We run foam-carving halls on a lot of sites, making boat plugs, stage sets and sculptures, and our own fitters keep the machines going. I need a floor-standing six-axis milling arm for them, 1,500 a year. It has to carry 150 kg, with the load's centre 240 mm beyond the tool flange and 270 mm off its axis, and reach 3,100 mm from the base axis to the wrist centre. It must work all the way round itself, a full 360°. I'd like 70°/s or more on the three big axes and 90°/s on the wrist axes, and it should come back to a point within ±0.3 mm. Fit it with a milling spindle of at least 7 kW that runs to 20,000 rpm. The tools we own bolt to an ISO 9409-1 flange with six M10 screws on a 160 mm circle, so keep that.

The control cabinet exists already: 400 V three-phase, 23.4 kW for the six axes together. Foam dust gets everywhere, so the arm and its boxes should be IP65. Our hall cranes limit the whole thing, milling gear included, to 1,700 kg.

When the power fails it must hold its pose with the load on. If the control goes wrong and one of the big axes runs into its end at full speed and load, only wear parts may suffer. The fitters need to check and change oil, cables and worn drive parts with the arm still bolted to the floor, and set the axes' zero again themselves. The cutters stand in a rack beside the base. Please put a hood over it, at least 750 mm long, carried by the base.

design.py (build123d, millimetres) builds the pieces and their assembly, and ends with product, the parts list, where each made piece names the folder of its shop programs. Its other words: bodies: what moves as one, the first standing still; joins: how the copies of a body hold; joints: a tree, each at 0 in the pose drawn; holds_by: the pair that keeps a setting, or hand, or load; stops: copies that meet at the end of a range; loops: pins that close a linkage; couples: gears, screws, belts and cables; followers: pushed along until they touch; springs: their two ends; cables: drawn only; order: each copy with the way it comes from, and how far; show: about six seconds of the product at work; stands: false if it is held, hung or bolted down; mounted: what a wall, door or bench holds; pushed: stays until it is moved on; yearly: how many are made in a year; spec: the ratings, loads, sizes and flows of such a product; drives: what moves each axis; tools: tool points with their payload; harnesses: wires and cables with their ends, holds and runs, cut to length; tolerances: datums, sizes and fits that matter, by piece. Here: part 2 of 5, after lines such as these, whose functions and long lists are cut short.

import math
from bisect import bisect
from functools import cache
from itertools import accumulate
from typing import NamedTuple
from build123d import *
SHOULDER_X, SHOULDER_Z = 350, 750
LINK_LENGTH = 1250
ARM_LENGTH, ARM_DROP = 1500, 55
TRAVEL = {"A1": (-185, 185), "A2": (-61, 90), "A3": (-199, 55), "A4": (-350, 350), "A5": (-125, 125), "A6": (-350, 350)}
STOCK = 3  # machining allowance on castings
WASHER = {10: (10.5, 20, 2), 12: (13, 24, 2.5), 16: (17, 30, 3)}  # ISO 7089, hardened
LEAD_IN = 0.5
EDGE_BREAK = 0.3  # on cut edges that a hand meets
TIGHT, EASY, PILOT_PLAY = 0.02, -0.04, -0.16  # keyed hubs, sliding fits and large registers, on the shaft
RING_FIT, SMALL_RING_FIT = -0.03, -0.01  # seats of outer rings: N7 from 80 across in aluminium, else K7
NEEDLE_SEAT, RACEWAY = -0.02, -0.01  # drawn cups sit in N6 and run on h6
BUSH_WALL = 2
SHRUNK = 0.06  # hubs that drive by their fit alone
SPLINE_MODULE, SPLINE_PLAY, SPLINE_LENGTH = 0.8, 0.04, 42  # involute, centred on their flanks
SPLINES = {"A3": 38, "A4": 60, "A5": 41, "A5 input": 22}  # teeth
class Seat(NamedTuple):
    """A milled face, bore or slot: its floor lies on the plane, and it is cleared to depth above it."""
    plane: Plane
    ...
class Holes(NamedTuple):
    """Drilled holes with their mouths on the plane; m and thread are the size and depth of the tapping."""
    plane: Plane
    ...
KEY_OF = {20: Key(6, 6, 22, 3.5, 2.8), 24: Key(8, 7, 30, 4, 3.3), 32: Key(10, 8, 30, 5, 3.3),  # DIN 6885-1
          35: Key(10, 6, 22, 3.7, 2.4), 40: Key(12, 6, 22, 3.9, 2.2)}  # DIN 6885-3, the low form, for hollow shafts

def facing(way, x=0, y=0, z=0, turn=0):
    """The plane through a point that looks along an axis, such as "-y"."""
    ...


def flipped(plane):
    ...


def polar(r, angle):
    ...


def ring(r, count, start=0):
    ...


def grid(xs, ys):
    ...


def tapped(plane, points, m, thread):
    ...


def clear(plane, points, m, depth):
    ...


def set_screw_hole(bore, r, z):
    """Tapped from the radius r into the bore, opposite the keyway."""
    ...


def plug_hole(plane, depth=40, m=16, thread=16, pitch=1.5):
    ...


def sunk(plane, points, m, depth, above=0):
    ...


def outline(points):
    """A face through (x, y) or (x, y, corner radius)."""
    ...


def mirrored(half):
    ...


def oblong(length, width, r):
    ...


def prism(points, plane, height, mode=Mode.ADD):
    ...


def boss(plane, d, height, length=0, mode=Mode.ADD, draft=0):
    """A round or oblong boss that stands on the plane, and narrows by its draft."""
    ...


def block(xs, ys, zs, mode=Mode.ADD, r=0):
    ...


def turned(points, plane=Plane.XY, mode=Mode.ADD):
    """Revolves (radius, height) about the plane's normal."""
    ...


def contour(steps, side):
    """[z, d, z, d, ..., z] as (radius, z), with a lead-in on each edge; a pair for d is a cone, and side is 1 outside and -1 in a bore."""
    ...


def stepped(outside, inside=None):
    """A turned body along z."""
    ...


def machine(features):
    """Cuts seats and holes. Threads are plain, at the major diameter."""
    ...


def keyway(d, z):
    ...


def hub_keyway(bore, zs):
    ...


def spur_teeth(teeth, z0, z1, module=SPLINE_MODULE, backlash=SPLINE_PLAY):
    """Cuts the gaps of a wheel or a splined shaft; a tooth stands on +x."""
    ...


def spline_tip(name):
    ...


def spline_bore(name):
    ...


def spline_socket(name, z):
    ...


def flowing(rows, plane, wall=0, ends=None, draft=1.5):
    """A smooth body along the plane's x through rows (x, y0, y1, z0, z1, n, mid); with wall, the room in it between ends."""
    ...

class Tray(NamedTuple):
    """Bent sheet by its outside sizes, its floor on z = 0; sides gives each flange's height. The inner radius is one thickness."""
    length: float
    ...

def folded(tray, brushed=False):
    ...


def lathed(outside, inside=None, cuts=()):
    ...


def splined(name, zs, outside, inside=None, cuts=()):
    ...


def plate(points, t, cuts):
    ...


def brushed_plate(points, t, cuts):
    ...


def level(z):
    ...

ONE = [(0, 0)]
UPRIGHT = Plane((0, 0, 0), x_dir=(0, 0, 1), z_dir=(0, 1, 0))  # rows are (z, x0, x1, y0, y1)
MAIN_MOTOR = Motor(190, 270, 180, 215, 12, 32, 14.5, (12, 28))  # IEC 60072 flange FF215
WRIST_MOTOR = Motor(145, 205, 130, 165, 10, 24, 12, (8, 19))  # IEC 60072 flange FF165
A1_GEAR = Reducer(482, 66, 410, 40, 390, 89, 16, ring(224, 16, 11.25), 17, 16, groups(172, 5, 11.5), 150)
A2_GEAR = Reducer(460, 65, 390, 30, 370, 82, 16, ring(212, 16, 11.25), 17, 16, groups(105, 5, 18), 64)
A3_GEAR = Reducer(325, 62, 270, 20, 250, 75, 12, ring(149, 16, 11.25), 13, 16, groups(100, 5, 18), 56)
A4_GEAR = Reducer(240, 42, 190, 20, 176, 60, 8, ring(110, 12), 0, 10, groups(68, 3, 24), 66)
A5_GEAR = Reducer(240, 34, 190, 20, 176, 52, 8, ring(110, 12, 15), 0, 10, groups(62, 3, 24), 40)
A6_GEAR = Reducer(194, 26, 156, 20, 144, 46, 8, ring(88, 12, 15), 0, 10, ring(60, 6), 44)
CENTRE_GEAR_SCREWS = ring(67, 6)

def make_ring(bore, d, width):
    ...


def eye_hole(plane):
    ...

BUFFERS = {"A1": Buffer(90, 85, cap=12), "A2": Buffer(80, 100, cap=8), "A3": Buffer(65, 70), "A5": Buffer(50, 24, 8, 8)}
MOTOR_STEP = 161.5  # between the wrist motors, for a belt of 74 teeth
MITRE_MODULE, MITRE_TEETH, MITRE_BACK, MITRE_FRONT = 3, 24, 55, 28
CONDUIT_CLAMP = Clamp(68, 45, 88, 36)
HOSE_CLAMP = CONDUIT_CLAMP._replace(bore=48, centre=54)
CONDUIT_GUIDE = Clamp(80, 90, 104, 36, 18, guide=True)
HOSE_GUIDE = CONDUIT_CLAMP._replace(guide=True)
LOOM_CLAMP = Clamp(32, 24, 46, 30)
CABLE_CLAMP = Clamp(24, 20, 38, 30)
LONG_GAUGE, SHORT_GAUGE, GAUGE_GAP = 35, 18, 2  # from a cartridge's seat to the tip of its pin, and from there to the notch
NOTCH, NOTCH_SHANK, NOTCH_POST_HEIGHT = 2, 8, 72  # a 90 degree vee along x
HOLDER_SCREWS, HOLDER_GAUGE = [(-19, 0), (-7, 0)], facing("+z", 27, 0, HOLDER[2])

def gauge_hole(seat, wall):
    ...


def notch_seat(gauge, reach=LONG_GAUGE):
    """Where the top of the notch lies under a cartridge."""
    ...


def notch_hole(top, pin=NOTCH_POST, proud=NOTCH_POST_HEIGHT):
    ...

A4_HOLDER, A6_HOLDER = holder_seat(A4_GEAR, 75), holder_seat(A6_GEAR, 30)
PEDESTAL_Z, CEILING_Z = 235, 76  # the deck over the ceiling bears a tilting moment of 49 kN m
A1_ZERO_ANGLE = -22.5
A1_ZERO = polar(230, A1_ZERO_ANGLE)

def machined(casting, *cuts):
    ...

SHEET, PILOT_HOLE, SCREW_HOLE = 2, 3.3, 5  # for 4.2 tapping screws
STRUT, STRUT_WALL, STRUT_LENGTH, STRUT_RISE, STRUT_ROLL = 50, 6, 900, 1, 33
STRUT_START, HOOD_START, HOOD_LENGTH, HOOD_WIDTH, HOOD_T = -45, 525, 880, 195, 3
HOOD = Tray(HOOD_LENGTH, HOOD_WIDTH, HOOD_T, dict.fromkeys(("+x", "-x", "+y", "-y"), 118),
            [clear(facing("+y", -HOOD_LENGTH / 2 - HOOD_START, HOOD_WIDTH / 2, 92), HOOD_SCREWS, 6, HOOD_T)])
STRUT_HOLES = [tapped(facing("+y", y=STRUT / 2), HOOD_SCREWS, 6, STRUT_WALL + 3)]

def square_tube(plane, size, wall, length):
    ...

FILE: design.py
def make_rack_strut():
    with BuildPart() as strut:
        square_tube(facing("+x", STRUT_START), STRUT, STRUT_WALL, STRUT_LENGTH)
        chamfer(strut.edges().filter_by(Plane.YZ), EDGE_BREAK)
        machine(STRUT_HOLES)
    return strut.part


def make_rack_hood():
    return folded(HOOD, brushed=True)


# ---------------------------------------------------------------- rotating column
COLUMN_Z, COLUMN_TOP, COLUMN_WALL, MOTOR_PAD_Z = 319, 412, 17, 416
COLLAR_Z, COLLAR_R = 378, 248  # the plate is twice as thick round its hub, and the notch post passes under it
SADDLE_SECTOR = (212, 256)  # there it is as thick out to the skirt; the rocker tips over beside it
CHEEK_Y, CHEEK_OUT, A2_MOTOR_Y = 40, 250, 100
MODULE, PINION_TEETH, CENTRE_TEETH, BACKLASH = 2.5, 22, 104, 0.1
A1_MOTOR_ANGLE = 150
A1_MOTOR_AT = polar(MODULE * (PINION_TEETH + CENTRE_TEETH) / 2, A1_MOTOR_ANGLE)
A1_MOTOR_SEAT = facing("+z", *A1_MOTOR_AT, MOTOR_PAD_Z, A1_MOTOR_ANGLE + 180)
A1_OUT = facing("+z", z=COLUMN_TOP, turn=90)
TUBE_D = 110
A2_SEAT = facing("-y", SHOULDER_X, CHEEK_Y, SHOULDER_Z)
A2_MOTOR_SEAT = facing("+y", SHOULDER_X, A2_MOTOR_Y, SHOULDER_Z, 180)
A2_STOP_R, OVERRUN = 263, 1.5  # a lug of the link arm meets one of the block's two buffers just beyond each end of its travel
A2_STOP = facing("-y", SHOULDER_X - A2_STOP_R, CHEEK_Y, SHOULDER_Z, 90)
STOP_T, STOP_FOOT, STOP_HEIGHT, STOP_LENGTH, STOP_SCREWS = 50, 40, 112, 210, [(-85, 0), (85, 0)]  # 190 kN on a buffer: 380 MPa in the block, 115 kN in a screw
STOP_TILT, STOP_PAD, STOP_DOWEL = 10, 64, (25, 60)  # the buffers lean in along the lugs' path, and a dowel takes the shear
DOWEL_FIT = 0.03  # tight in the column, and as easy in the block
A2_ZERO_ANGLE = 310
A2_ZERO = polar(250, A2_ZERO_ANGLE)
A2_NOTCH = Plane(A2_SEAT.location * Pos(*A2_ZERO, NOTCH_POST_HEIGHT) * Rot(0, 0, A2_ZERO_ANGLE))
PIVOT = Vector(-385, -300, 660)  # of the counterbalance
SADDLE_Z, BRACKET, BRACKET_GAP = 470, 40, 350
BRACKET_YS = [PIVOT.Y + side * (BRACKET_GAP + BRACKET) / 2 for side in (-1, 1)]
BRACKET_SCREWS = [(-128, 0), (168, 0)]
WALL_Y = (226, 247)
WALL_EYE, CHEEK_EYE = facing("+z", -275, 236, 716), facing("+y", SHOULDER_X, CHEEK_OUT + 2, SHOULDER_Z + 204)
COLUMN_PLUG, DIPSTICK = facing("+z", 0, -138, COLUMN_TOP - 2), 70  # fills the room of the A1 gears beside the wheel, to 45 under its seat
COLUMN_EARTH = facing("-y", -70, WALL_Y[0], 710)
A1_GAUGE = facing("+z", *A1_ZERO, PEDESTAL_Z + A1_GEAR.flange + NOTCH_POST_HEIGHT + GAUGE_GAP + LONG_GAUGE, A1_ZERO_ANGLE)
LOOM_SEAT = facing("+z", 150, -205, MOTOR_PAD_Z, -55)
MOTOR_CABLE_SEAT = facing("-x", 98, 135, 680, 90)
SPINDLE_CABLE_SEAT = facing("+z", 42, 275, COLUMN_TOP, 80)
DRESS_SEATS = [Plane((*polar(388, a), 400), x_dir=polar(1, a - 90), z_dir=(*polar(1, a), 0.025)) for a in (52, -8)]  # they lean by their draft
COLUMN_TOOLING = [Holes(level(COLUMN_TOP), [*(polar(285, a) for a in (-25, 108, 265)), polar(310, 166)], 9, 20)]  # drains, which also hold it on the machine
COLUMN_BOTTOM = [Seat(facing("-z", z=COLUMN_Z), 450, STOCK), Seat(facing("-z", z=COLUMN_Z + 5), A1_GEAR.carrier, 5, fit=True), Seat(facing("-z", z=MOTOR_PAD_Z + 4), TUBE_D, 33, fit=True)]
COLUMN_ABOVE = [Seat(A1_MOTOR_SEAT, 268, STOCK), Seat(A1_MOTOR_SEAT.offset(-6), MAIN_MOTOR.pilot, 6, fit=True),
                Seat(A1_MOTOR_SEAT.offset(-84), 68, 78), sunk(A1_OUT, A1_GEAR.out_screws, 16, 17, 7), Seat(COLUMN_PLUG, 26, 2), Seat(A1_GAUGE, 22, 2),
                *[Seat(facing("+z", PIVOT.X + 20, y, SADDLE_Z), 76, STOCK, 340) for y in BRACKET_YS]]
COLUMN_LINK_SIDE = [Seat(A2_SEAT, 510, STOCK), Seat(A2_STOP, STOP_T + 20, STOCK, STOP_LENGTH + 12), Seat(A2_SEAT, 44, STOCK, points=[A2_ZERO]),
                    Seat(A2_SEAT.offset(-31), A2_GEAR.pilot, 31, fit=True), Seat(A2_SEAT.offset(-64), MAIN_MOTOR.pilot, 33, fit=True)]
COLUMN_MOTOR_SIDE = [Seat(A2_MOTOR_SEAT, 272, STOCK), Seat(CHEEK_EYE, 60, STOCK + 1)]
COLUMN_HOLES = [clear(A1_OUT.offset(-17), A1_GEAR.out_screws, 16, 71), tapped(A1_MOTOR_SEAT, MAIN_MOTOR.screws, 12, 32),
                tapped(A2_SEAT, A2_GEAR.case_screws, 16, 30), tapped(A2_MOTOR_SEAT, MAIN_MOTOR.screws, 12, 32), plug_hole(COLUMN_PLUG, 30),
                tapped(A2_STOP, STOP_SCREWS, 20, 36), Holes(A2_STOP, ONE, STOP_DOWEL[0] - DOWEL_FIT, STOP_DOWEL[1] / 2 + 3, ream=True),
                eye_hole(WALL_EYE), eye_hole(CHEEK_EYE), gauge_hole(A1_GAUGE, A1_GAUGE.origin.Z - COLLAR_Z), notch_hole(A2_NOTCH), tapped(COLUMN_EARTH, ONE, 8, 14),
                *[tapped(facing("+z", PIVOT.X, y, SADDLE_Z), BRACKET_SCREWS, 20, 34) for y in BRACKET_YS],
                *[tapped(seat, CONDUIT_CLAMP.screws, 6, 14) for seat in (LOOM_SEAT, *DRESS_SEATS)],
                *[tapped(seat, CABLE_CLAMP.screws, 6, 20) for seat in (MOTOR_CABLE_SEAT, SPINDLE_CABLE_SEAT)]]
PLATE_PARTING = 321  # plate, tray and saddle have their draft from this height
CHEEK_PARTING, NECK_PARTING = 100, 140  # and these along y
NECK = [(*row, NECK_PARTING) for row in ((400, 95, 312, 35, 225, 2.4), (450, 100, 372, 42, 236, 3), (520, 104, 452, 44, 241, 3.5), (600, 112, 518, 46, 241, 4), (680, 130, 556, 50, 236, 4))]
CHEEK = facing("+y", SHOULDER_X, 0, SHOULDER_Z, 90)
TRAY_R, TRAY_WALL, TRAY_BEND = 455, 14, 513
TRAY_AXIS = facing("-y", 150, 300, PLATE_PARTING + TRAY_WALL + TRAY_BEND)
SKIRT_MIDDLE = [(0, 260), (372, 260), (372, 300), (343, 405), (400, 480), (0, 480)]
SADDLE_XS, SADDLE_YS = (PIVOT.X - 158, PIVOT.X + 198), (BRACKET_YS[0] - 30, BRACKET_YS[1] + 30)


def drafted(plane, xs, ys, below, above):
    """A block with 2 degrees of draft to both sides of the plane."""
    def rim(height):
        lean = abs(height) * math.tan(math.radians(2))
        return plane.offset(height) * outline([(xs[0] + lean, ys[0] + lean), (xs[1] - lean, ys[0] + lean), (xs[1] - lean, ys[1] - lean), (xs[0] + lean, ys[1] - lean)])

    with BuildPart() as solid:
        loft([rim(-below), rim(0), rim(above)], ruled=True)
    return solid.part


def tray_blank():
    """The tray, on which the conduits lie and which sweeps up to the saddle, with all that is under it."""
    with BuildSketch() as plan:
        with BuildLine():
            rim = CenterArc((0, 0), TRAY_R, -40, 50)
            Spline(rim @ 0, (140, -455), (-202, -525), tangents=[-(rim % 0), (-1, 0)])
            TangentArc(rim @ 1, polar(366, 40), tangent=rim % 1)
            Polyline(polar(366, 40), (0, 0), (-202, -200), (-202, -525))
        make_face()
    rims = [Pos(0, 0, PLATE_PARTING + h) * plan.face().scale(1 - abs(h) / 10000, about=(0, 0, 0)) for h in (-40, 0, 160)]
    with BuildPart() as blank:
        loft(rims, ruled=True)
        with BuildSketch(TRAY_AXIS):
            Circle(TRAY_BEND)
            Rectangle(600, TRAY_BEND, align=(Align.MIN, Align.MAX))
        extrude(amount=900, mode=Mode.SUBTRACT)
        turned(SKIRT_MIDDLE, mode=Mode.SUBTRACT)
    return blank.part


def saddle_blank():
    """The counterbalance's saddle, with all that is under it."""
    top, inner, outer = SADDLE_Z + STOCK, BRACKET_YS[1] - 24, BRACKET_YS[0] + 24
    with BuildPart() as blank:
        add(drafted(level(PLATE_PARTING), SADDLE_XS, SADDLE_YS, 40, top - PLATE_PARTING))
        prism([(inner, top), (inner - 22, 424, 20), (outer + 52, 424, 40), (outer, top)], facing("+x", SADDLE_XS[0]), 400, Mode.SUBTRACT)
    return blank.part


@cache
def column_core():
    """The rooms in neck and cheek, joined by a window that also drains the cheek."""
    floor, lip = A2_MOTOR_Y + STOCK, CHEEK_OUT - COLUMN_WALL
    with BuildPart() as hollow:
        add(flowing(NECK, UPRIGHT, COLUMN_WALL, (393, 690)))
        turned([(0, 20), (246, 20), (242, NECK_PARTING), (247, 300), (0, 300)], CHEEK, Mode.SUBTRACT)
        boss(facing("+z", 290, NECK_PARTING, 490), 56, 90, 90)
        turned([(0, -24), (84, -24), (87, floor), (224, floor, 15), (225, NECK_PARTING), (223, lip, 44), (170, lip, 7), (168, 330), (0, 330)], CHEEK)
        boss(flipped(CHEEK_EYE.offset(-10)), 50, 26, mode=Mode.SUBTRACT, draft=5)
    return hollow.part


@cache
def column_skin():
    face, (outer, inner) = CHEEK_Y - STOCK, SADDLE_YS
    with BuildPart() as tray:
        add(tray_blank())
        with BuildSketch(TRAY_AXIS):
            Circle(TRAY_BEND + TRAY_WALL)
            Rectangle(600, TRAY_BEND + TRAY_WALL, align=(Align.MIN, Align.MAX))
        extrude(amount=900, mode=Mode.INTERSECT)
    with BuildPart() as saddle:
        prism([(inner, 500), (outer, 500), (outer, 425), (outer + 86, 404, 40), (inner, 404)], facing("+x", SADDLE_XS[0]), 400)
        for x, high, low in ((-132, inner - 8, inner - 12), (10, inner - 8, inner - 12), (146, -250, -272)):  # the last rib ends in the skirt, clear of the rocker
            with BuildPart():
                prism([(high, 415), (outer + 66, 420), (-330, 345, 80), (low, 345, 10)], facing("+x", PIVOT.X + x - 20), 40)
                prism([(-9, 340), (9, 340), (12, 425), (-12, 425)], facing("-y", PIVOT.X + x), 600, Mode.INTERSECT)
        add(saddle_blank(), mode=Mode.INTERSECT)
    with BuildPart() as wall:
        prism([(-245, 402), (-305, 620, 100), (-290, 708), (-200, 708, 150), (-40, 760, 250), (165, 905, 100), (260, 905), (260, 560), (204, 402)],
              facing("-y", y=WALL_Y[1]), WALL_Y[1] - WALL_Y[0])
        boss(facing("-y", 30, 300, 705), 104, 200, mode=Mode.SUBTRACT)
        boss(facing("-y", 42, 300, 420, 90), 84, 200, 70, Mode.SUBTRACT)
        fillet([e for e in wall.edges().filter_by(Plane.XZ) if e.center().Z > 403], 9)
    with BuildPart() as skin:
        turned([(52, COLUMN_TOP), (352, COLUMN_TOP, 12), (376, 323), (358, 323), (338, 395, 12), (COLLAR_R + 10, 395, 8), (COLLAR_R, COLLAR_Z, 8), (213, COLLAR_Z, 10),
                (211, COLUMN_Z - STOCK), (192, COLUMN_Z - STOCK), (191, PLATE_PARTING), (148, PLATE_PARTING), (146, 388, 8), (52, 388)])
        start, end = SADDLE_SECTOR
        revolve(Rot(90, start, 0) * outline([(230, COLLAR_Z), (350, COLLAR_Z), (344, 400), (230, 400)]), Axis.Z, end - start)
        add(flowing(NECK, UPRIGHT))
        add(wall.part)
        boss(CHEEK, 400, 300, mode=Mode.SUBTRACT)
        turned([(0, 72), (191, 72), (192, face), (240, face), (243, CHEEK_PARTING), (240, CHEEK_OUT, 58), (176, CHEEK_OUT, 10), (166, CHEEK_OUT - 10), (0, CHEEK_OUT - 10)], CHEEK)
        half, side = STOP_LENGTH / 2 + 6, STOP_T / 2 + 6
        loft([flipped(A2_STOP.offset(STOCK - h)) * outline([(-half - lean, -side - lean, 10), (half + lean, -side - lean, 10), (half + lean, 62), (50, 37), (-50, 37), (-half - lean, 62)])
              for h, lean in ((0, 0), (STOP_PAD, 2))], ruled=True)
        boss(flipped(Plane(A2_NOTCH.location * Pos(-12, 0, STOCK - NOTCH_POST_HEIGHT))), 32, STOP_PAD, 24, draft=-2)
        boss(CHEEK_EYE.offset(-40), 56, 40 + STOCK, draft=3)
        revolve(Plane((SHOULDER_X, 0, SHOULDER_Z), x_dir=Vector(1, 0, 0).rotate(Axis.Y, -100), z_dir=Vector(0, 0, 1).rotate(Axis.Y, -100))
                * outline([(234, 90), (248, CHEEK_PARTING - 2, 2), (246, 166, 2), (234, 172)]), Axis(CHEEK.origin, CHEEK.z_dir), 38)  # the pad for the maker's name
        # The rib that throws the A1 rocker runs into the skirt, and stands on a pad from the hub; the notch post passes inside it
        for rows in (((324, 246, 364, 40), (400, 242, 344, 76)), ((COLLAR_Z, 204, 350, 70), (400, 194, 340, 130))):
            loft([facing("+z", -(near + far) / 2, 0, z) * outline(oblong(far - near, width, 3)) for z, near, far, width in rows], ruled=True)
        add(tray.part)
        add(saddle.part)
        boss(A1_MOTOR_SEAT.offset(-10), 258, 10 + STOCK, draft=5)
        boss(level(MOTOR_PAD_Z - 10), 136, 10, draft=5)
        boss(Plane(LOOM_SEAT.location * Pos(0, 0, -10) * Rot(0, 0, 90)), 44, 10, 90, draft=5)
        boss(flipped(Plane(MOTOR_CABLE_SEAT.location * Rot(0, 0, 90))), 34, 34, CABLE_CLAMP.pitch)
        for seat in DRESS_SEATS:
            loft([Plane(seat.location * Pos(0, h, -depth / 2) * Rot(90, 0, 0)) * outline(oblong(width, depth, 3)) for h, width, depth in ((76, 50, 22), (-2, 47, 44), (-52, 44, 40))], ruled=True)
        turned([(0, -110), (12, -110), (26, -60, 30), (26, 0, 3), (0, 0)], WALL_EYE)
    return skin.part


def column_casting():
    with BuildPart() as casting:
        add(column_skin())
        add(column_core(), mode=Mode.SUBTRACT)
    return casting.part


def make_rotating_column():
    return machined(column_casting(), COLUMN_TOOLING, COLUMN_BOTTOM, COLUMN_ABOVE, COLUMN_LINK_SIDE, COLUMN_MOTOR_SIDE, COLUMN_HOLES)


CABLE_TUBE = ([0, TUBE_D - 0.1, 196, TUBE_D + 0.09, 224, 122, 230], [0, (106, 100), 12, 100, 212, (100, 112), 230])  # bell-mouthed
CENTRE_GEAR = ([1, 160, 33, MODULE * (CENTRE_TEETH + 2), 58], [1, A1_GEAR.input_d + 0.1, 4, 116, 48, 152, 58])
CENTRE_GEAR_CUTS = [clear(level(48), CENTRE_GEAR_SCREWS, 8, 48)]
PINION = ([0, 48, 26, MODULE * (PINION_TEETH + 2), 56], [0, MAIN_MOTOR.bore, 56])
END_WASHER = (13, 44, 6)  # a screw in the shaft's end draws the pinion against the shoulder


def make_cable_tube():
    return lathed(*CABLE_TUBE)


def make_a1_centre_gear():
    with BuildPart() as gear:
        stepped(*CENTRE_GEAR)
        machine(CENTRE_GEAR_CUTS)
        spur_teeth(CENTRE_TEETH, *CENTRE_GEAR[0][2::2], MODULE, BACKLASH)
    return gear.part


def make_a1_pinion():
    with BuildPart() as pinion:
        stepped(*PINION)
        hub_keyway(MAIN_MOTOR.shaft, PINION[1][::2])
        spur_teeth(PINION_TEETH, *PINION[0][2::2], MODULE, BACKLASH)
    return pinion.part


STOP_FACES = [Plane((side * STOP_T / 2, STOP_HEIGHT, STOP_T / 2), x_dir=Vector(0, 0, 1).rotate(Axis.Y, -side * STOP_TILT), z_dir=Vector(side, 0, 0).rotate(Axis.Y, -side * STOP_TILT))
              for side in (-1, 1)]
STOP_FLANKS = [Seat(face, BUFFERS["A2"].d + 4, 12, STOP_T + 10) for face in STOP_FACES]
STOP_SEATS = Seat(facing("+y", 0, STOP_FOOT, STOP_T / 2), 34, 2, points=STOP_SCREWS)
STOP_HOLES = [clear(STOP_SEATS.plane, STOP_SCREWS, 20, STOP_FOOT), Holes(facing("-y", z=STOP_T / 2), ONE, STOP_DOWEL[0] + DOWEL_FIT, STOP_DOWEL[1] / 2 + 3, ream=True),
              *map(BUFFERS["A2"].hole, STOP_FACES)]
STOP_AT = A2_STOP.location * facing("-y", y=STOP_T / 2).location


def stop_outline(stock=0):
    foot, post = STOP_FOOT + STOP_SEATS.depth, STOP_T / 2 + 6
    return mirrored([(STOP_LENGTH / 2, -stock), (STOP_LENGTH / 2, foot, 3), (post, foot, 20), (post, STOP_HEIGHT + BUFFERS["A2"].d / 2)])


def make_stop_block():
    return plate(stop_outline(), STOP_T, [STOP_SEATS, *STOP_FLANKS, *STOP_HOLES])


# ---------------------------------------------------------------- counterbalance; z runs from its pivot along the rod
HEEL = Vector(-182, PIVOT.Y, -22)  # the rod's pin in the link arm, at dead centre when that stands upright
BARREL_D, BARREL_BORE, BARREL_ENDS, BARREL_SEAT = 324, 306, (-181, 370), 310
BAND, BAND_ENDS = 7, (-44, 56)  # the raised belt that carries the trunnions
TRUNNION, TRUNNION_FACE = 40, BRACKET_GAP / 2 - 2.5
TIE_RODS = grid((-106, 106), (-141, 141))
CAP, CAP_SPIGOT, CAP_PLAY, GUIDE_BORE, BREATHER = 15, 5, 0.2, 60, 20
BARREL_INSIDE = [BARREL_ENDS[0], BARREL_SEAT, BARREL_ENDS[0] + 7, BARREL_BORE, BARREL_ENDS[1] - 7, BARREL_SEAT, BARREL_ENDS[1]]
BARREL_CUTS = [[Seat(facing(way, y=y), 90, STOCK), Seat(facing(way, y=y).offset(-24), TRUNNION + 2 * BUSH_WALL, 24, fit=True)]
               for way, y in (("+y", TRUNNION_FACE), ("-y", -TRUNNION_FACE))]
CAP_HOLES = [clear(level(CAP), TIE_RODS, 12, CAP)]
ROD_D, ROD_THREAD, EYE_LENGTH, EYE_THREAD = 40, 33, 97, 45  # ISO 6982, size 40
ROD = [0, ROD_THREAD, 33, 29, 38, ROD_D + EASY, 617, 29, 622, ROD_THREAD, 655]  # M33 x 2 at both ends, drawn against the shoulders with thread lock
SPRINGS = {"outer": (30, 298, 7, 746), "inner": (24, 230, 8.5, 691)}  # wire, outside, coils, free length; 400 to 765 and 355 to 770 MPa with Wahl's factor
SPRING_STEP, (OUTER_PILOT, INNER_PILOT) = 5, (outside - 2 * wire - 2 for wire, outside, *_ in SPRINGS.values())  # steps on piston and cap centre both springs
PISTON_SET_BACK = 16  # behind the rod's end, so that the springs are not solid when the A2 buffer is crushed
PISTON = ([0, 298, 15, OUTER_PILOT, 15 + SPRING_STEP, INNER_PILOT, 38, 70, 54], [0, ROD_THREAD, 54])
REAR_CAP = [0, BARREL_SEAT - CAP_PLAY, CAP + CAP_SPIGOT]
FRONT_CAP = [*REAR_CAP, OUTER_PILOT, REAR_CAP[-1] + SPRING_STEP, INNER_PILOT, REAR_CAP[-1] + 2 * SPRING_STEP]
GUIDE_RIM, GUIDE_BUSH, ROD_GUIDE_SCREWS = 12, ROD_D + 2 * BUSH_WALL, ring(37, 4, 45)  # the guide slides into the cap, so that nothing but its seat closes a bush
ROD_GUIDE = ([-GUIDE_RIM, 88, 0, GUIDE_BORE + EASY, FRONT_CAP[-1], GUIDE_BORE - 2, 200],
             [-GUIDE_RIM, GUIDE_BUSH, 28, ROD_D + 2, 160, GUIDE_BUSH, 200])  # its two bushes keep the piston off the barrel
ROD_GUIDE_HOLES, FRONT_CAP_HOLES = [clear(facing("-z", z=-GUIDE_RIM), ROD_GUIDE_SCREWS, 6, GUIDE_RIM)], [tapped(facing("-z"), ROD_GUIDE_SCREWS, 6, 15)]
TRUNNION_REACH, PIN_HEAD, PIN_HEAD_T, PIN_SCREWS = 21, 68, 6, ring(27, 3)
TRUNNION_PIN, HEEL_PIN = ([0, TRUNNION + EASY, length, PIN_HEAD, length + PIN_HEAD_T] for length in (TRUNNION_REACH + BRACKET, 120))
BRACKET_OUTLINE = [(-150, 0), (190, 0), (190, 30, 5), (142, 30, 14), (32, 300, 12), (-42, 300, 12), (-104, 30, 14), (-150, 30, 5)]
BRACKET_BORE = [Seat(facing("+z", 0, PIVOT.Z - SADDLE_Z, -0.5), TRUNNION, BRACKET + 0.5, fit=True)]
BRACKET_TOOLING = [Holes(level(BRACKET), [(-60, 45), (95, 45), (0, 120)], 9, BRACKET + 1)]  # hold it on the mill
BRACKET_HOLES = [clear(facing("+y", 0, 30, BRACKET / 2), BRACKET_SCREWS, 20, 30), eye_hole(facing("+y", -5, 300, BRACKET / 2)),
                 *[tapped(facing(way, 0, PIVOT.Z - SADDLE_Z, z), PIN_SCREWS, 6, 12) for way, z in (("+z", BRACKET), ("-z", 0))]]


def barrel_body(stock):
    (z0, z1), (low, high), r = BARREL_ENDS, BAND_ENDS, BARREL_D / 2
    with BuildPart() as body:
        turned([(0, z0 - stock), (r, z0 - stock), (r, low - 2, 2), (r + BAND, low, 2), (r + BAND, high, 2), (r, high + 2, 2), (r, z1 + stock), (0, z1 + stock)])
        for way in ("+y", "-y"):
            boss(facing(way).offset(r - 8), 76, TRUNNION_FACE + STOCK - r + 8, draft=8)
    return body.part


def make_balancer_barrel():
    z0, z1 = BARREL_ENDS
    with BuildPart() as barrel:
        add(barrel_body(0))
        turned([(0, z0), *contour(BARREL_INSIDE, -1), (0, z1)], mode=Mode.SUBTRACT)
        machine(sum(BARREL_CUTS, []))
    return barrel.part


def cap_outline(stock=0):
    r = BARREL_D / 2 + 3 + stock
    with BuildSketch() as face:
        Circle(r)
        with Locations(*TIE_RODS):
            Circle(17 + stock)
        fillet([v for v in face.vertices() if abs(math.hypot(v.X, v.Y) - r) < 0.01 and abs(v.Y) > 1], 12 - stock)
    return face.sketch


def balancer_cap(steps, bore, holes=()):
    with BuildPart() as cap:
        extrude(cap_outline(), CAP)
        stepped(steps)
        boss(Plane.XY, bore, steps[-1], mode=Mode.SUBTRACT)
        machine([*CAP_HOLES, *holes])
    return cap.part


def make_balancer_front_cap():
    return balancer_cap(FRONT_CAP, GUIDE_BORE, FRONT_CAP_HOLES)


def make_balancer_rear_cap():
    return balancer_cap(REAR_CAP, BREATHER)


def make_rod_guide():
    return lathed(*ROD_GUIDE, ROD_GUIDE_HOLES)


def make_balancer_rod():
    return lathed(ROD)


def make_balancer_piston():
    return lathed(*PISTON)


def make_rod_eye():
    with BuildPart() as eye:
        boss(facing("+y", y=-16), 89, 32)
        turned([(0, -EYE_LENGTH), (23.5, -EYE_LENGTH), (23.5, -50), (15, -38), (0, -38)])
        boss(facing("+y", y=-20), 50, 40)
        boss(facing("+y", y=-20), TRUNNION + 0.02, 40, mode=Mode.SUBTRACT)
        boss(level(-EYE_LENGTH), ROD_THREAD, EYE_THREAD, mode=Mode.SUBTRACT)
    return eye.part

def make_balancer_bracket():
    return brushed_plate(BRACKET_OUTLINE, BRACKET, BRACKET_BORE + BRACKET_TOOLING + BRACKET_HOLES)


def pin_holes(pin):
    return [clear(level(pin[-1]), PIN_SCREWS, 6, PIN_HEAD_T)]


def make_trunnion_pin():
    return lathed(TRUNNION_PIN, cuts=pin_holes(TRUNNION_PIN))


def make_heel_pin():
    return lathed(HEEL_PIN, cuts=pin_holes(HEEL_PIN))


# ---------------------------------------------------------------- link arm; A2 is the y axis, and it runs up z
LINK_PARTING, LINK_WALL = -300, 20
LINK_ROWS = [(-204, -52, 52, -186, -70, 2.4, -110), (-172, -126, 130, -262, -56, 2.6, -118), (-108, -182, 192, -334, -52, 2.8, -140),
             (0, -208, 226, -398, -52, 3.1, -190), (90, -188, 242, -419, -56, 3.4, -240), (210, -110, 240, -420, -104, 3.5, -285),
             (330, -74, 224, -420, -150, 3.6, LINK_PARTING), (560, -95, 190, -420, -172, 3.8, LINK_PARTING), (720, -108, 162, -420, -184, 3.8, LINK_PARTING),
             (960, -120, 136, -420, -188, 3.8, LINK_PARTING), (1110, -126, 134, -420, -190, 3.8, LINK_PARTING), (1262, -146, 148, -420, -192, 3.8, LINK_PARTING)]
SHOULDER_HUB = facing("+y", y=CHEEK_Y - A2_GEAR.height + 5)
A3_SEAT_Y = -115
ELBOW_HUB = facing("+y", 0, A3_SEAT_Y - A3_GEAR.height + 5, LINK_LENGTH)
HUB_FLANGE = 40  # from a hub's face to under its screw heads
DUCT = facing("-y", 42, -424, 605, 94)  # the land of the cable cover
DUCT_LENGTH, DUCT_WIDTH, DUCT_COVER = 800, 140, 6
DUCT_WINDOWS, DUCT_WINDOW = (-295, 0, 280), (150, 110, 50)
# A slanted wall from the scoop's lip to the elbow hub shuts the tube, which A1 twists; the loom passes through it
BULKHEAD, BULKHEAD_T, BULKHEAD_HOLE = Plane(Pos(10, -345, 1032) * Rot(32, 0, 0)), 18, 116
DUCT_SCREWS = grid((-385, -140, 140, 385), (-62, 62))
INNER_CLAMPS, OUTER_CLAMPS = (-280, 290), (-340, 350)
LINK_PADS = grid((-280, -120, 40), (-86, 86))  # for a supplementary load
A2_GAUGE = facing("-y", A2_ZERO[0], CHEEK_Y, A2_ZERO[1]).offset(NOTCH_POST_HEIGHT + GAUGE_GAP + LONG_GAUGE)
A2_LUGS = {way: facing("-y", y=SHOULDER_HUB.origin.Y - 1, turn=180 + end + way * (OVERRUN + STOP_TILT)) for way, end in zip((-1, 1), TRAVEL["A2"])}
A3_ZERO = (0, 180)
A3_GAUGE = facing("-y", 0, A3_SEAT_Y, LINK_LENGTH + A3_ZERO[1]).offset(NOTCH_POST_HEIGHT + GAUGE_GAP + LONG_GAUGE)
HEEL_FACE = facing("-y", HEEL.X, HEEL.Y - 60, HEEL.Z)
LINK_INSIDE = [Seat(SHOULDER_HUB, 456, STOCK), Seat(SHOULDER_HUB.offset(-5), A2_GEAR.carrier, 5, fit=True),
               Seat(ELBOW_HUB, 312, STOCK), Seat(ELBOW_HUB.offset(-5), A3_GEAR.carrier, 5, fit=True)]
LINK_OUTSIDE = [Seat(DUCT, DUCT_WIDTH + 20, STOCK, DUCT_LENGTH), Seat(HEEL_FACE, 70, STOCK), Seat(HEEL_FACE.offset(-122), TRUNNION, 122, fit=True)]
LINK_SPOTS = [Seat(flipped(hub.offset(-HUB_FLANGE)), 34, STOCK, points=g.out_screws) for hub, g in ((SHOULDER_HUB, A2_GEAR), (ELBOW_HUB, A3_GEAR))]
LINK_HOLES = [*[clear(hub.offset(-5), g.out_screws, 16, HUB_FLANGE - 5) for hub, g in ((SHOULDER_HUB, A2_GEAR), (ELBOW_HUB, A3_GEAR))],
              tapped(DUCT, DUCT_SCREWS, 6, 13), tapped(DUCT.offset(-1), LINK_PADS, 10, 16), gauge_hole(A2_GAUGE, 32), gauge_hole(A3_GAUGE, 33), tapped(HEEL_FACE, PIN_SCREWS, 6, 12)]


@cache
def link_skin():
    low, high = SHOULDER_HUB.origin.Y + STOCK, ELBOW_HUB.origin.Y + STOCK
    with BuildPart() as skin:
        add(flowing(LINK_ROWS, UPRIGHT))
        extrude(DUCT.offset(-20) * outline(oblong(DUCT_LENGTH + 18, DUCT_WIDTH + 18, 21)), 20 + STOCK, dir=DUCT.z_dir, taper=15)
        for spot in LINK_PADS:
            boss(Plane(DUCT.location * Pos(*spot, -50)), 40, 49, draft=5)
        turned([(0, low), (218, low), (220, -130, 110), (180, -205), (0, -205)], facing("+y", turn=90))
        turned([(0, high), (150, high), (153, -345), (0, -345)], facing("+y", z=LINK_LENGTH, turn=-90))
        flank = Vector(A2_STOP_R, STOP_T / 2).rotate(Axis.Z, -STOP_TILT).Y + BUFFERS["A2"].height
        for way, plane in A2_LUGS.items():
            prism([(x, way * y, *r) for x, y, *r in ((170, flank), (281, flank, 6), (238, 165, 20), (100, 165))], plane, 76 if way > 0 else 120)
        prism([(130, -50), (195, -16, 10), (195, 16, 10), (130, 50)], facing("+y", 0, A3_GAUGE.origin.Y, LINK_LENGTH, -90), 33)
    return skin.part


@cache
def link_core():
    """The hollow, with the arch over the shoulder's screws, the scoop at the elbow and the windows under the cover."""
    with BuildPart() as core:
        add(flowing(LINK_ROWS[1:], UPRIGHT, LINK_WALL, (-168, LINK_LENGTH - 10)))
        low, high = (hub.origin.Y - HUB_FLANGE - STOCK for hub in (SHOULDER_HUB, ELBOW_HUB))
        boss(facing("+y", 0, high, LINK_LENGTH), 290, 60, mode=Mode.SUBTRACT)
        add(BULKHEAD.offset(-BULKHEAD_T / 2) * make_ring(BULKHEAD_HOLE, 440, BULKHEAD_T), mode=Mode.SUBTRACT)
        turned([(0, -62), (197, -62, 14), (199, -122, 80), (162, -186), (0, -186)], facing("+y", turn=90))
        boss(facing("-y", y=-50), 290, -50 - low, mode=Mode.SUBTRACT, draft=30)
        prism([(-124, -126, 110), (130, -126, 110), (196, 40, 150), (192, 112, 30), (50, 156, 120), (-124, 116, 80)], facing("-y", y=-215), 265)
        prism([(-480, 1016), (-384, 1016, 10), (-358, 1102, 300), (-298, 1230, 600), (-228, 1440), (-480, 1440)], facing("+x", -200), 400)
        turned([(0, high), (132, high, 10), (135, -350), (0, -350)], facing("+y", z=LINK_LENGTH, turn=-90))
        for x in DUCT_WINDOWS:
            prism([(x + u, v, r) for u, v, r in oblong(*DUCT_WINDOW)], DUCT.offset(-45), 100)
    return core.part


@cache
def link_heel():
    with BuildPart() as heel:
        prism([(-260, -92, 52), (-122, -92, 52), (-126, 130, 10), (-160, 130, 10)], facing("-y", y=HEEL.Y + 60), 120 + STOCK)
        fillet(heel.edges().filter_by(Plane.XZ), 8)
    return heel.part


@cache
def link_casting():
    with BuildPart() as casting:
        add(link_skin())
        add(link_core(), mode=Mode.SUBTRACT)
        add(link_heel())
        boss(HEEL_FACE.offset(STOCK), 84, 90, mode=Mode.SUBTRACT)
        boss(A2_GAUGE, 26, 48, mode=Mode.SUBTRACT, draft=-3)
        boss(Plane(A2_LUGS[-1].location * Pos(204, -128)), 34, 90, mode=Mode.SUBTRACT, draft=3)
        prism([(-330, -200), (-84, -200), (-84, 0), (-140, 0, 6), (-190, 130), (-330, 130)], facing("-y", y=HEEL.Y + 26), 52, Mode.SUBTRACT)
    return casting.part


def make_link_arm():
    return machined(link_casting(), LINK_INSIDE, LINK_OUTSIDE, LINK_SPOTS, LINK_HOLES)


DUCT_OUTLINE = oblong(DUCT_LENGTH, DUCT_WIDTH, 12)
DUCT_HOLES = [clear(level(DUCT_COVER), DUCT_SCREWS, 6, DUCT_COVER),
              *[tapped(facing("+z", x, 0, DUCT_COVER), c.screws, 6, DUCT_COVER + 2)
                for x, c in zip(INNER_CLAMPS + OUTER_CLAMPS, (HOSE_CLAMP, HOSE_CLAMP, CONDUIT_CLAMP, CONDUIT_GUIDE))]]
CLAMP_POST = (20, 104, 65)
CLAMP_POST_HOLES = [clear(level(CLAMP_POST[2]), CONDUIT_CLAMP.screws, 6, CLAMP_POST[2])._replace(d=7.5)]


def make_cable_cover():
    return brushed_plate(DUCT_OUTLINE, DUCT_COVER, DUCT_HOLES)


def make_clamp_post():
    return plate([p[:2] for p in oblong(*CLAMP_POST)], CLAMP_POST[2], CLAMP_POST_HOLES)


# ---------------------------------------------------------------- arm; A3 is the y axis, and it runs along x
ARM_REAR, ARM_NOSE, ARM_WALL, NOSE_FLANGE = -199, 558, 14, 18
A3_MOTOR_Y = 123
A3_SEAT_STOCK = 9  # the risers stand on it
ARM_ROWS = [(x, z0, z1, -half, half, n, 0) for x, z0, z1, half, n in [
    (ARM_REAR - STOCK, -318, 205, 92, 6), (-120, -302, 192, 100, 5), (0, -282, 176, 106, 4), (110, -260, 158, 108, 3.4),
    (200, -228, 141, 111, 3), (300, -204, 120, 115, 2.6), (400, -189, 86, 119, 2.2), (484, -178, 68, 122, 2)]]
A3_SEAT, A3_MOTOR_SEAT = facing("-y", y=A3_SEAT_Y), facing("+y", y=A3_MOTOR_Y)
HORN_R, HORN_ANGLE, HORN_Y, HORN_HALF, HORN_TAPER = 296, 19.5, -245, 33, 7  # the link arm's flanks meet the two buffers on this horn
HORN = Plane(facing("-y", y=HORN_Y, turn=HORN_ANGLE).location * Pos(HORN_R, 0) * Rot(0, 0, 45))
HORN_TUBE, HORN_BORE = 120, 68  # the horn goes on as a tube to the arm's far wall
A3_BUFFER_SEATS = [Plane(HORN.location * Rot(0, 0, turn) * Pos(HORN_HALF, 0) * Rot(0, 90 - HORN_TAPER, 0)) for turn in (90, 180)]
A3_NOTCH = Plane(A3_SEAT.location * Pos(*A3_ZERO, NOTCH_POST_HEIGHT) * Rot(0, 0, 90))
BELT_PLUGS = [facing("-y", -138, -100, side * 205 - ARM_DROP) for side in (1, -1)]  # the belts are inspected through them
WRIST_MOTOR_SEATS = {axis: facing("-x", ARM_REAR, 0, step * MOTOR_STEP - ARM_DROP) for axis, step in (("A4", 1), ("A5", -1), ("A6", 0))}
BELT_SHIFT = 1  # the A4 and A5 motors shift this far each way on their screws, to set their belts
SHAFT_WALL = (-76, -38)
EXTENSION_D, EXTENSION_LENGTH, SPIGOT_D, SPIGOT = 244, 400, 190, 5
EXTENSION_SCREWS = ring(107, 12, 15)
NOSE = facing("+x", ARM_NOSE, 0, -ARM_DROP)
NOSE_ANGLES = [rib + 22.5 * k for rib in range(0, 360, 90) for k in (1, 2, 3)]  # three screws from rib to rib
NOSE_SCREWS = [polar(107, a) for a in NOSE_ANGLES]
NOSE_SPOTS = Seat(flipped(NOSE.offset(-NOSE_FLANGE)), 64, STOCK, points=[polar(128.5, a) for a in NOSE_ANGLES])
LOAD_SLOPE = 8.5
LOAD_MOUNT = Plane(Pos(0, 0, 202) * Rot(0, LOAD_SLOPE, 0))
LOAD_BOSSES = (-135, 265)
LOAD_SCREWS = [(x + u, 0) for x in LOAD_BOSSES for u in (-18, 18)]
ARM_LINK_SIDE = [Seat(A3_SEAT, 344, A3_SEAT_STOCK), Seat(A3_SEAT, 44, STOCK, points=[A3_ZERO]), Seat(A3_SEAT.offset(-21), A3_GEAR.pilot, 21, fit=True),
                 *[Seat(seat, 46, STOCK) for seat in BELT_PLUGS]]
ARM_MOTOR_SIDE = [Seat(A3_MOTOR_SEAT, 290, STOCK), Seat(A3_MOTOR_SEAT.offset(-8), MAIN_MOTOR.pilot, 8, fit=True)]
ARM_BACK = [Seat(facing("-x", ARM_REAR, 0, -ARM_DROP, 90), 200, STOCK, 480),
            *[Seat(seat.offset(-19), WRIST_MOTOR.pilot + 2 * BELT_SHIFT * (axis != "A6"), 19, fit=axis == "A6") for axis, seat in WRIST_MOTOR_SEATS.items()],
            Seat(facing("-x", SHAFT_WALL[0] + 32, 0, -ARM_DROP), 80 + RING_FIT, 32, fit=True)]
ARM_FRONT = [Seat(NOSE, 260, STOCK), Seat(NOSE.offset(-SPIGOT - 1), SPIGOT_D, SPIGOT + 1, fit=True)]
ARM_TOP = [Seat(LOAD_MOUNT, 80, STOCK, 36, [(x, 0) for x in LOAD_BOSSES])]
ARM_HOLES = [tapped(A3_SEAT, A3_GEAR.case_screws, 12, 26), notch_hole(A3_NOTCH), *map(BUFFERS["A3"].hole, A3_BUFFER_SEATS), tapped(A3_MOTOR_SEAT, MAIN_MOTOR.screws, 12, 29),
             *[tapped(seat, WRIST_MOTOR.screws, 10, 22) for seat in WRIST_MOTOR_SEATS.values()], *[plug_hole(seat, 38, 24) for seat in BELT_PLUGS],
             clear(NOSE, NOSE_SCREWS, 10, NOSE_FLANGE), tapped(LOAD_MOUNT, LOAD_SCREWS, 12, 22)]


@cache
def arm_skin():
    with BuildPart() as skin:
        add(flowing(ARM_ROWS, facing("-y"), draft=3))
        turned([(0, -84), (96, -84), (96, -NOSE_FLANGE - STOCK), (EXTENSION_D / 2, -NOSE_FLANGE - STOCK), (EXTENSION_D / 2, STOCK), (0, STOCK)], NOSE)
        for rib in ((24, 238), (228, 24)):
            prism(oblong(*rib, 6), NOSE.offset(-84), 74)
        boss(facing("-y"), 336, A3_SEAT_STOCK - A3_SEAT_Y, draft=2)
        boss(facing("-y", 0, 0, A3_ZERO[1] - 8, 90), 36, STOCK - A3_SEAT_Y, 16, draft=2)
        slope = math.tan(math.radians(HORN_TAPER))
        loft([HORN.offset(h) * outline(oblong(2 * half, 2 * half, r))
              for h, half, r in ((HORN_Y, HORN_HALF + 140 * slope + 3, 28), (-140, HORN_HALF + 140 * slope, 25), (34, HORN_HALF - 34 * slope, 4))], ruled=True)
        for seat in BELT_PLUGS:
            boss(seat.offset(-36), 48, 36 + STOCK, draft=6)
        loft([A3_MOTOR_SEAT.offset(h) * outline(oblong(size, size, r)) for h, size, r in ((-63, 216, 26), (STOCK, 200, 18))], ruled=True)
        for x in LOAD_BOSSES:
            boss(Plane(LOAD_MOUNT.location * Pos(x, 0, -62)), 84, 62 + STOCK, 26, draft=8)
    return skin.part


@cache
def arm_core():
    with BuildPart() as core:
        add(flowing(ARM_ROWS, facing("-y"), ARM_WALL, (ARM_REAR + 18, 472), 3))
        boss(facing("-y", y=-78), 320, 60, mode=Mode.SUBTRACT)
        prism(oblong(196, 196, 18), facing("+y", y=80), 60, Mode.SUBTRACT)
        block(SHAFT_WALL, (-120, 120), (-ARM_DROP - 56, -ARM_DROP + 56), Mode.SUBTRACT)
        boss(facing("+x", SHAFT_WALL[0] - 5, 0, -ARM_DROP), 72, 50)
        turned([(0, -70), (36, -70), (36, -93), (132, -93), (132, -125), (130, -160), (0, -160)], facing("+y"))
        boss(facing("+y", y=70), 176, 90, draft=1.5)
        for seat in WRIST_MOTOR_SEATS.values():
            boss(seat.offset(-25), WRIST_MOTOR.pilot - 2 * STOCK, 70)
        boss(NOSE.offset(-100), 164, 160)
        middle, outer, inner = HORN.offset(HORN_Y), HORN_TUBE / 2, HORN_BORE / 2
        turned([(inner - 10, -120), (outer + 4, -120), (outer, 0), (outer + 4, 120), (0, 120), (0, 20), (inner, 20)], middle, Mode.SUBTRACT)
        turned([(0, 20), (inner, 20), (24, 105), (15, -12 - HORN_Y), (0, -12 - HORN_Y)], middle)
        boss(facing("-z", *middle.origin), 44, outer + 10)  # the window that joins its core to the arm's
    return core.part


@cache
def arm_casting():
    with BuildPart() as casting:
        add(arm_skin())
        add(arm_core(), mode=Mode.SUBTRACT)
    return casting.part


def make_arm_housing():
    return machined(arm_casting(), ARM_LINK_SIDE, ARM_MOTOR_SIDE, ARM_BACK, ARM_FRONT, [NOSE_SPOTS], ARM_TOP, ARM_HOLES)


EXTENSION = ([-SPIGOT, SPIGOT_D + PILOT_PLAY, 0, EXTENSION_D, 16, EXTENSION_D - 8, 44, EXTENSION_D, EXTENSION_LENGTH],
             [-SPIGOT, 176, EXTENSION_LENGTH - SPIGOT - 1, SPIGOT_D, EXTENSION_LENGTH])
EXTENSION_ROOM = [(85, 32), (108, 50, 12), (108, EXTENSION_LENGTH - 50, 12), (85, EXTENSION_LENGTH - 32)]
EXTENSION_HOLES = [tapped(facing("-z"), NOSE_SCREWS, 10, 23), tapped(level(EXTENSION_LENGTH), EXTENSION_SCREWS, 10, 23)]
WRIST_START, WRIST_HOUSING_LENGTH = ARM_NOSE + EXTENSION_LENGTH, 117
WRIST_HOUSING = ([-SPIGOT, SPIGOT_D + PILOT_PLAY, 0, 242, WRIST_HOUSING_LENGTH], [-SPIGOT, 176, WRIST_HOUSING_LENGTH - 21, A4_GEAR.pilot, WRIST_HOUSING_LENGTH])
GUIDE_SEAT, GUIDE_SCREWS = facing("+y", 0, 119.5, 48, 90), [(-20, 0), (20, 0)]  # for the bracket of the spindle hose
GUIDE_SEAT_CUTS = [Seat(GUIDE_SEAT, 40, 2, 64), tapped(GUIDE_SEAT, GUIDE_SCREWS, 6, 15)]
WRIST_SCREW_SEAT = level(78)
WRIST_HOUSING_CUTS = [Seat(WRIST_SCREW_SEAT, WASHER[10][1] + 1, WRIST_HOUSING_LENGTH - 78, points=EXTENSION_SCREWS), clear(WRIST_SCREW_SEAT, EXTENSION_SCREWS, 10, 78),
                      tapped(level(WRIST_HOUSING_LENGTH), A4_GEAR.case_screws, 8, 21)]
GUIDE_FLOOR, GUIDE_FLANGE = facing("+z", 0, 12, 3), facing("+y", 0, -70, 20)
GUIDE_BRACKET = Tray(64, 140, 3, {"-y": 34}, [clear(GUIDE_FLOOR, HOSE_GUIDE.screws, 6, 3), clear(flipped(GUIDE_FLANGE), GUIDE_SCREWS, 6, 3)])


def make_arm_extension():
    with BuildPart() as tube:
        stepped(*EXTENSION)
        turned(EXTENSION_ROOM, mode=Mode.SUBTRACT)
        machine(EXTENSION_HOLES)
    return tube.part


def make_wrist_housing():
    return lathed(*WRIST_HOUSING, WRIST_HOUSING_CUTS + GUIDE_SEAT_CUTS)


def make_hose_guide_bracket():
    return folded(GUIDE_BRACKET)


# Three concentric shafts drive the wrist: A4 outside, A5 in it, A6 in the middle
A5_BELT_X, A4_BELT_X, COUPLING_X = -178, -150, ARM_REAR + WRIST_MOTOR.nose
# The tubes float on splines, between the bearings of two housings; the cones on the splines' noses lead them on, and leave them 1 of end play.
A4_TIP, A5_TIP = spline_tip("A4"), spline_tip("A5")
A4_HUB = ([0, 70 + SHRUNK, 24, 76, 70, 58, 74, 50.01, 106, 46, 116, A4_TIP, 152, (A4_TIP, A4_TIP - 4), 160], [0, 57, 54, 55 + SMALL_RING_FIT, 64, 44, 66, 37, 140, 42 + NEEDLE_SEAT, 160])
A5_HUB = ([0, 70 + SHRUNK, 24, 76, 26, 52, 79, 41, 82, 35.01, 92, 35 + RACEWAY, 195, 30.5, 205, A5_TIP, 245, (A5_TIP, A5_TIP - 4), 253], [0, 42, 74, 25, 233, 26 + NEEDLE_SEAT, 253])
HUB_SPLINES = {"A4": A4_HUB[0][-5::4], "A5": A5_HUB[0][-5::4]}
COUPLING = ([0, 38, 88], [0, WRIST_MOTOR.bore, 55, 20, 85, (20, 23), 88])
COUPLING_HOLE = set_screw_hole(WRIST_MOTOR.shaft, COUPLING[0][1] / 2, 32)
TUBE_X, TUBE_WALL = {"A4": (-34.5, 1054.5), "A5": (30.5, 998.5)}, 4
A5_APEX, A6_APEX, BEVEL_SHAFT_X, PILOT_BEARING_X = -280, -192, 950, -159
A6_SHAFT_D, A6_SHAFT_X = 20, (ARM_REAR + WRIST_MOTOR.shaft_length + 2, ARM_LENGTH + PILOT_BEARING_X + 10)
A6_SHAFT_END = A6_SHAFT_D - 0.06  # e7
A6_SHAFT = [0, (A6_SHAFT_D - 2 * LEAD_IN, A6_SHAFT_END), 3, A6_SHAFT_END, 40, A6_SHAFT_D, A6_SHAFT_X[1] - A6_SHAFT_X[0]]  # the cone finds the coupling's funnel, and the end slides in it
A6_SHAFT_HOLES = [tapped(facing("-z"), ONE, 6, 12)]  # for the pointed mandrel that leads it through its needle bearings
A6_SHAFT_KEYS = [keyway(20, 14), keyway(20, ARM_LENGTH + A6_APEX - MITRE_FRONT - 14 - A6_SHAFT_X[0])]
A6_SHAFT_SLOTS = [keyway(20, 11)._replace(d=KEY_OF[20].width - EASY, length=26), A6_SHAFT_KEYS[1]]  # the rear one is open: its key comes on with the coupling
BEVEL_SHAFT = ([0, (28.5, A5_TIP), 12, A5_TIP, 52, 30.5, 62, 35 + RACEWAY, 178, 40, 194, 35.01, 242, 33, 267], [0, 26 + NEEDLE_SEAT, 33, 22, 243, 26 + NEEDLE_SEAT, 267])
BEVEL_SHAFT_KEYS = [keyway(35, 228)]
A3_SHAFT = ([0, 50, 62, 28, 210, spline_tip("A3"), 252], [0, MAIN_MOTOR.bore, 54])
A3_SHAFT_KEYWAY = (0, 48)
DRAW_SEAT = 230  # a screw through the shaft draws its socket against the motor's shoulder
DRAW_HOLES = [sunk(level(A3_SHAFT[0][-1]), ONE, 12, A3_SHAFT[0][-1] - DRAW_SEAT), clear(level(DRAW_SEAT), ONE, 12, DRAW_SEAT - A3_SHAFT[1][-1])]


def make_a4_pulley_hub():
    return splined("A4", HUB_SPLINES["A4"], *A4_HUB)


def make_a5_pulley_hub():
    return splined("A5", HUB_SPLINES["A5"], *A5_HUB)


def make_a6_coupling():
    with BuildPart() as coupling:
        stepped(*COUPLING)
        hub_keyway(WRIST_MOTOR.shaft, (0, 55))
        hub_keyway(A6_SHAFT_D, (55, 88))
        machine([COUPLING_HOLE])
    return coupling.part


def drive_tube(axis):
    length, bore = TUBE_X[axis][1] - TUBE_X[axis][0], spline_bore(axis)
    with BuildPart() as tube:
        add(make_ring(bore, bore + 2 * TUBE_WALL, length))
        for z in (0, length - SPLINE_LENGTH):
            spline_socket(axis, z)
    return tube.part


def make_a4_drive_tube():
    return drive_tube("A4")


def make_a5_drive_tube():
    return drive_tube("A5")


def make_a6_drive_shaft():
    return lathed(A6_SHAFT, cuts=A6_SHAFT_SLOTS + A6_SHAFT_HOLES)


def make_a5_bevel_shaft():
    return splined("A5", BEVEL_SHAFT[0][:5:4], *BEVEL_SHAFT, BEVEL_SHAFT_KEYS)


def make_a3_input_shaft():
    with BuildPart() as shaft:
        stepped(A3_SHAFT[0])
        _, bore, depth = A3_SHAFT[1]
        turned([(0, 0), (bore / 2 + LEAD_IN, 0), (bore / 2, LEAD_IN), (bore / 2, depth), (0, depth)], mode=Mode.SUBTRACT)
        hub_keyway(bore, A3_SHAFT_KEYWAY)
        machine(DRAW_HOLES)
        spur_teeth(SPLINES["A3"], *A3_SHAFT[0][-3::2])
    return shaft.part


# ---------------------------------------------------------------- elbow box, on the load mount
FOOT_T, BOX_AT = 12, (-10, 25)
BOX_LID_SCREWS = [(x, 0) for x in (-320, 0, 320)]
ARM_CLAMPS = {"loom": facing("-z", 385, -125, 0, -75), "dress": facing("-z", 452, -195, 0, -125), "front": facing("-z", 280, 185, 0, 180),
              "rear": facing("-z", LOAD_BOSSES[0], 185, 0, 180)}
HOSE_SEAT = facing("+z", 280, -72, FOOT_T + SHEET, 18)  # the guide through which the wrist draws the hose out of its loop
HOSE_ANCHOR = facing("-y", 150, BOX_AT[1] + 190 - SHEET, 100)
TERMINAL_AT, TERMINAL, TERMINAL_SCREWS = (-20, 10), (160, 260, 60), grid((-60, 60), (-142, 142))
REEL_AT, REEL, REEL_SCREWS = (-305, 60), (110, 42), [(0, -68), (0, 68)]
BOX_FLOOR = facing("+z", -BOX_AT[0], -BOX_AT[1], SHEET)
ELBOW_BOX = Tray(720, 380, SHEET, dict.fromkeys(("-x", "+y", "-y"), 168), [
    clear(BOX_FLOOR, LOAD_SCREWS, 12, SHEET), *[clear(Plane(BOX_FLOOR.location * Pos(*p)), points, 6, SHEET) for p, points in ((TERMINAL_AT, TERMINAL_SCREWS), (REEL_AT, REEL_SCREWS))],
    *[clear(Plane(Pos(-BOX_AT[0], -BOX_AT[1], -FOOT_T) * seat.location), CONDUIT_CLAMP.screws, 6, SHEET) for seat in (HOSE_SEAT, HOSE_ANCHOR)],
    *[Holes(facing(way, 0, y, 155), BOX_LID_SCREWS, SCREW_HOLE, 3) for way, y in (("+y", 190), ("-y", -190))]])
ELBOW_LID = Tray(716, 376, SHEET, dict.fromkeys(("+x", "+y", "-y"), 24),
                 [Holes(facing(way, -2, y, 15), BOX_LID_SCREWS, PILOT_HOLE, 3) for way, y in (("+y", 188), ("-y", -188))])
FRONT_FOOT = [(225, 222, 10), (225, -110, 20), (365, -240, 20), (520, -232, 12), (520, -155, 12), (430, -105, 20), (330, -60, 30), (330, 222, 10)]
REAR_FOOT = [(LOAD_BOSSES[0] + x, y + 30, r) for x, y, r in oblong(80, 384, 10)]
FRONT_FOOT_HOLES = [clear(level(FOOT_T), LOAD_SCREWS[2:], 12, FOOT_T), tapped(HOSE_SEAT.offset(-SHEET), CONDUIT_CLAMP.screws, 6, FOOT_T + 2),
                    *[tapped(flipped(ARM_CLAMPS[name]).offset(FOOT_T), c.screws, 6, FOOT_T + 2)
                      for name, c in (("loom", LOOM_CLAMP), ("dress", CONDUIT_CLAMP), ("front", LOOM_CLAMP))]]
REAR_FOOT_HOLES = [clear(level(FOOT_T), LOAD_SCREWS[:2], 12, FOOT_T), tapped(flipped(ARM_CLAMPS["rear"]).offset(FOOT_T), LOOM_CLAMP.screws, 6, FOOT_T + 2)]


def make_elbow_box():
    return folded(ELBOW_BOX, brushed=True)


def make_elbow_box_lid():
    return folded(ELBOW_LID, brushed=True)


def make_front_box_bracket():
    return brushed_plate(FRONT_FOOT, FOOT_T, FRONT_FOOT_HOLES)


def make_rear_box_bracket():
    return brushed_plate(REAR_FOOT, FOOT_T, REAR_FOOT_HOLES)


def make_terminal_unit():
    with BuildPart() as unit:
        prism(oblong(*TERMINAL[:2], 10), Plane.XY, TERMINAL[2])
        prism(oblong(TERMINAL[0], TERMINAL[1] + 44, 10), Plane.XY, 4)
        machine([clear(level(4), TERMINAL_SCREWS, 6, 4)])
    return unit.part


def make_hose_retractor():
    with BuildPart() as reel:
        boss(Plane.XY, *REEL, draft=3)
        boss(facing("+z", turn=90), 24, 4, 2 * REEL_SCREWS[1][1])
        machine([clear(level(4), REEL_SCREWS, 6, 4)])
    return reel.part


# ---------------------------------------------------------------- wrist; its centre is the origin, and A5 the y axis
FORK_REAR = WRIST_START + WRIST_HOUSING_LENGTH + A4_GEAR.height - ARM_LENGTH
A5_SEAT_Y = 60
FORK_GAP = (-86, A5_SEAT_Y + A5_GEAR.height + 2)
CARRIER_FACE, CARRIER_ACCESS = Seat(facing("-y", y=A5_SEAT_Y + A5_GEAR.height), 158, STOCK), 90  # faced through the cheek's bore
FORK_SIDE, CASE_R, CASE_INSIDE, CASE_LENGTH, CASE_FLOOR, CASE_RIM = 156, 96, 160, 248, -96, -140
FORK_ROWS = [(FORK_REAR - STOCK, -100, 100, -100, 100, 2, 0), (-335, -102, 102, -101, 101, 2.1, 0), (-280, -116, 110, -101, 101, 2.7, 0),
             (-210, -120, 128, -101, 101, 3.4, 0), (-130, -120, 148, -101, 101, 4.2, 0), (-60, -120, 154, -99, 99, 5, 0), (0, -120, 154, -90, 90, 5, 0)]
COVER_FACE = facing("-y", -CASE_LENGTH / 2, CASE_RIM)
COVER_SCREWS = [*grid((-110, -37, 37, 110), (-88, 88)), *[(side * (CASE_LENGTH / 2 + x), z) for side in (-1, 1) for x, z in (polar(88, 30), polar(88, -30))]]
BLOCK_FACE = facing("-y", (A5_APEX + A6_APEX) / 2, CASE_FLOOR - 2)
BLOCK_D, BLOCK_STEP, BLOCK_SCREWS = 80, A6_APEX - A5_APEX, grid((-54, 54), (-50, 50)) + grid([0], (-58, 58))
BLOCK_FLANGE, BLOCK_DEPTH, BLOCK_WIDTH, BLOCK_LENGTH = 10, 41, 140, 38
A6_BELT_Y, A5_BELT_Y = -110, -136
# Without their rollers the belts are 24 and 32 slack. Turned on its screw from where it stands, a roller gives 2 of belt or takes up 12
ROLLER_SEATS = {"A5": facing("-y", -130, A6_BELT_Y, -23, -44), "A6": facing("-y", -100, A6_BELT_Y, 27, 42)}
WRIST_BELTS = {"A5": 105, "A6": 84}  # teeth
FORK_CAP_SEAT, FORK_CAP_SCREWS = facing("+y", y=FORK_SIDE - 20), ring(37, 3, 60)
FORK_PLUGS = [facing("+z", x, -45, 102) for x in (-285, -225)]
FORK_PLUG_SPOTS = [Seat(seat, 36, STOCK) for seat in FORK_PLUGS]
A4_NOTCH = Plane(facing("+x", FORK_REAR - A4_GEAR.height).location * A4_HOLDER.location * notch_seat(HOLDER_GAUGE).location)
A5_GAUGE = facing("+y", -110, 147)
A5_STOP_R, A5_OVERRUN = 160, 5.5  # the fork leaves the swing housing and the tool flange room to crush a buffer
A5_BUFFER_SEATS = [Plane(Rot(0, end, 0) * facing(way, A5_STOP_R).offset(-A6_GEAR.d / 2 - 1 - BUFFERS["A5"].height).location) for end, way in zip(TRAVEL["A5"], ("-z", "+z"))]
FORK_BACK = [Seat(facing("-x", FORK_REAR), 216, STOCK), Seat(facing("-x", A5_APEX - MITRE_BACK), 80 + RING_FIT, A5_APEX - MITRE_BACK - FORK_REAR, fit=True), Seat(facing("-x", -326), 77, 9)]
PILOT_SEATS = [Seat(facing("-x", PILOT_BEARING_X + 9), 37 + SMALL_RING_FIT, 9, fit=True), Seat(facing("-x", PILOT_BEARING_X + 11), 31, 2)]  # for the tip of the A6 shaft
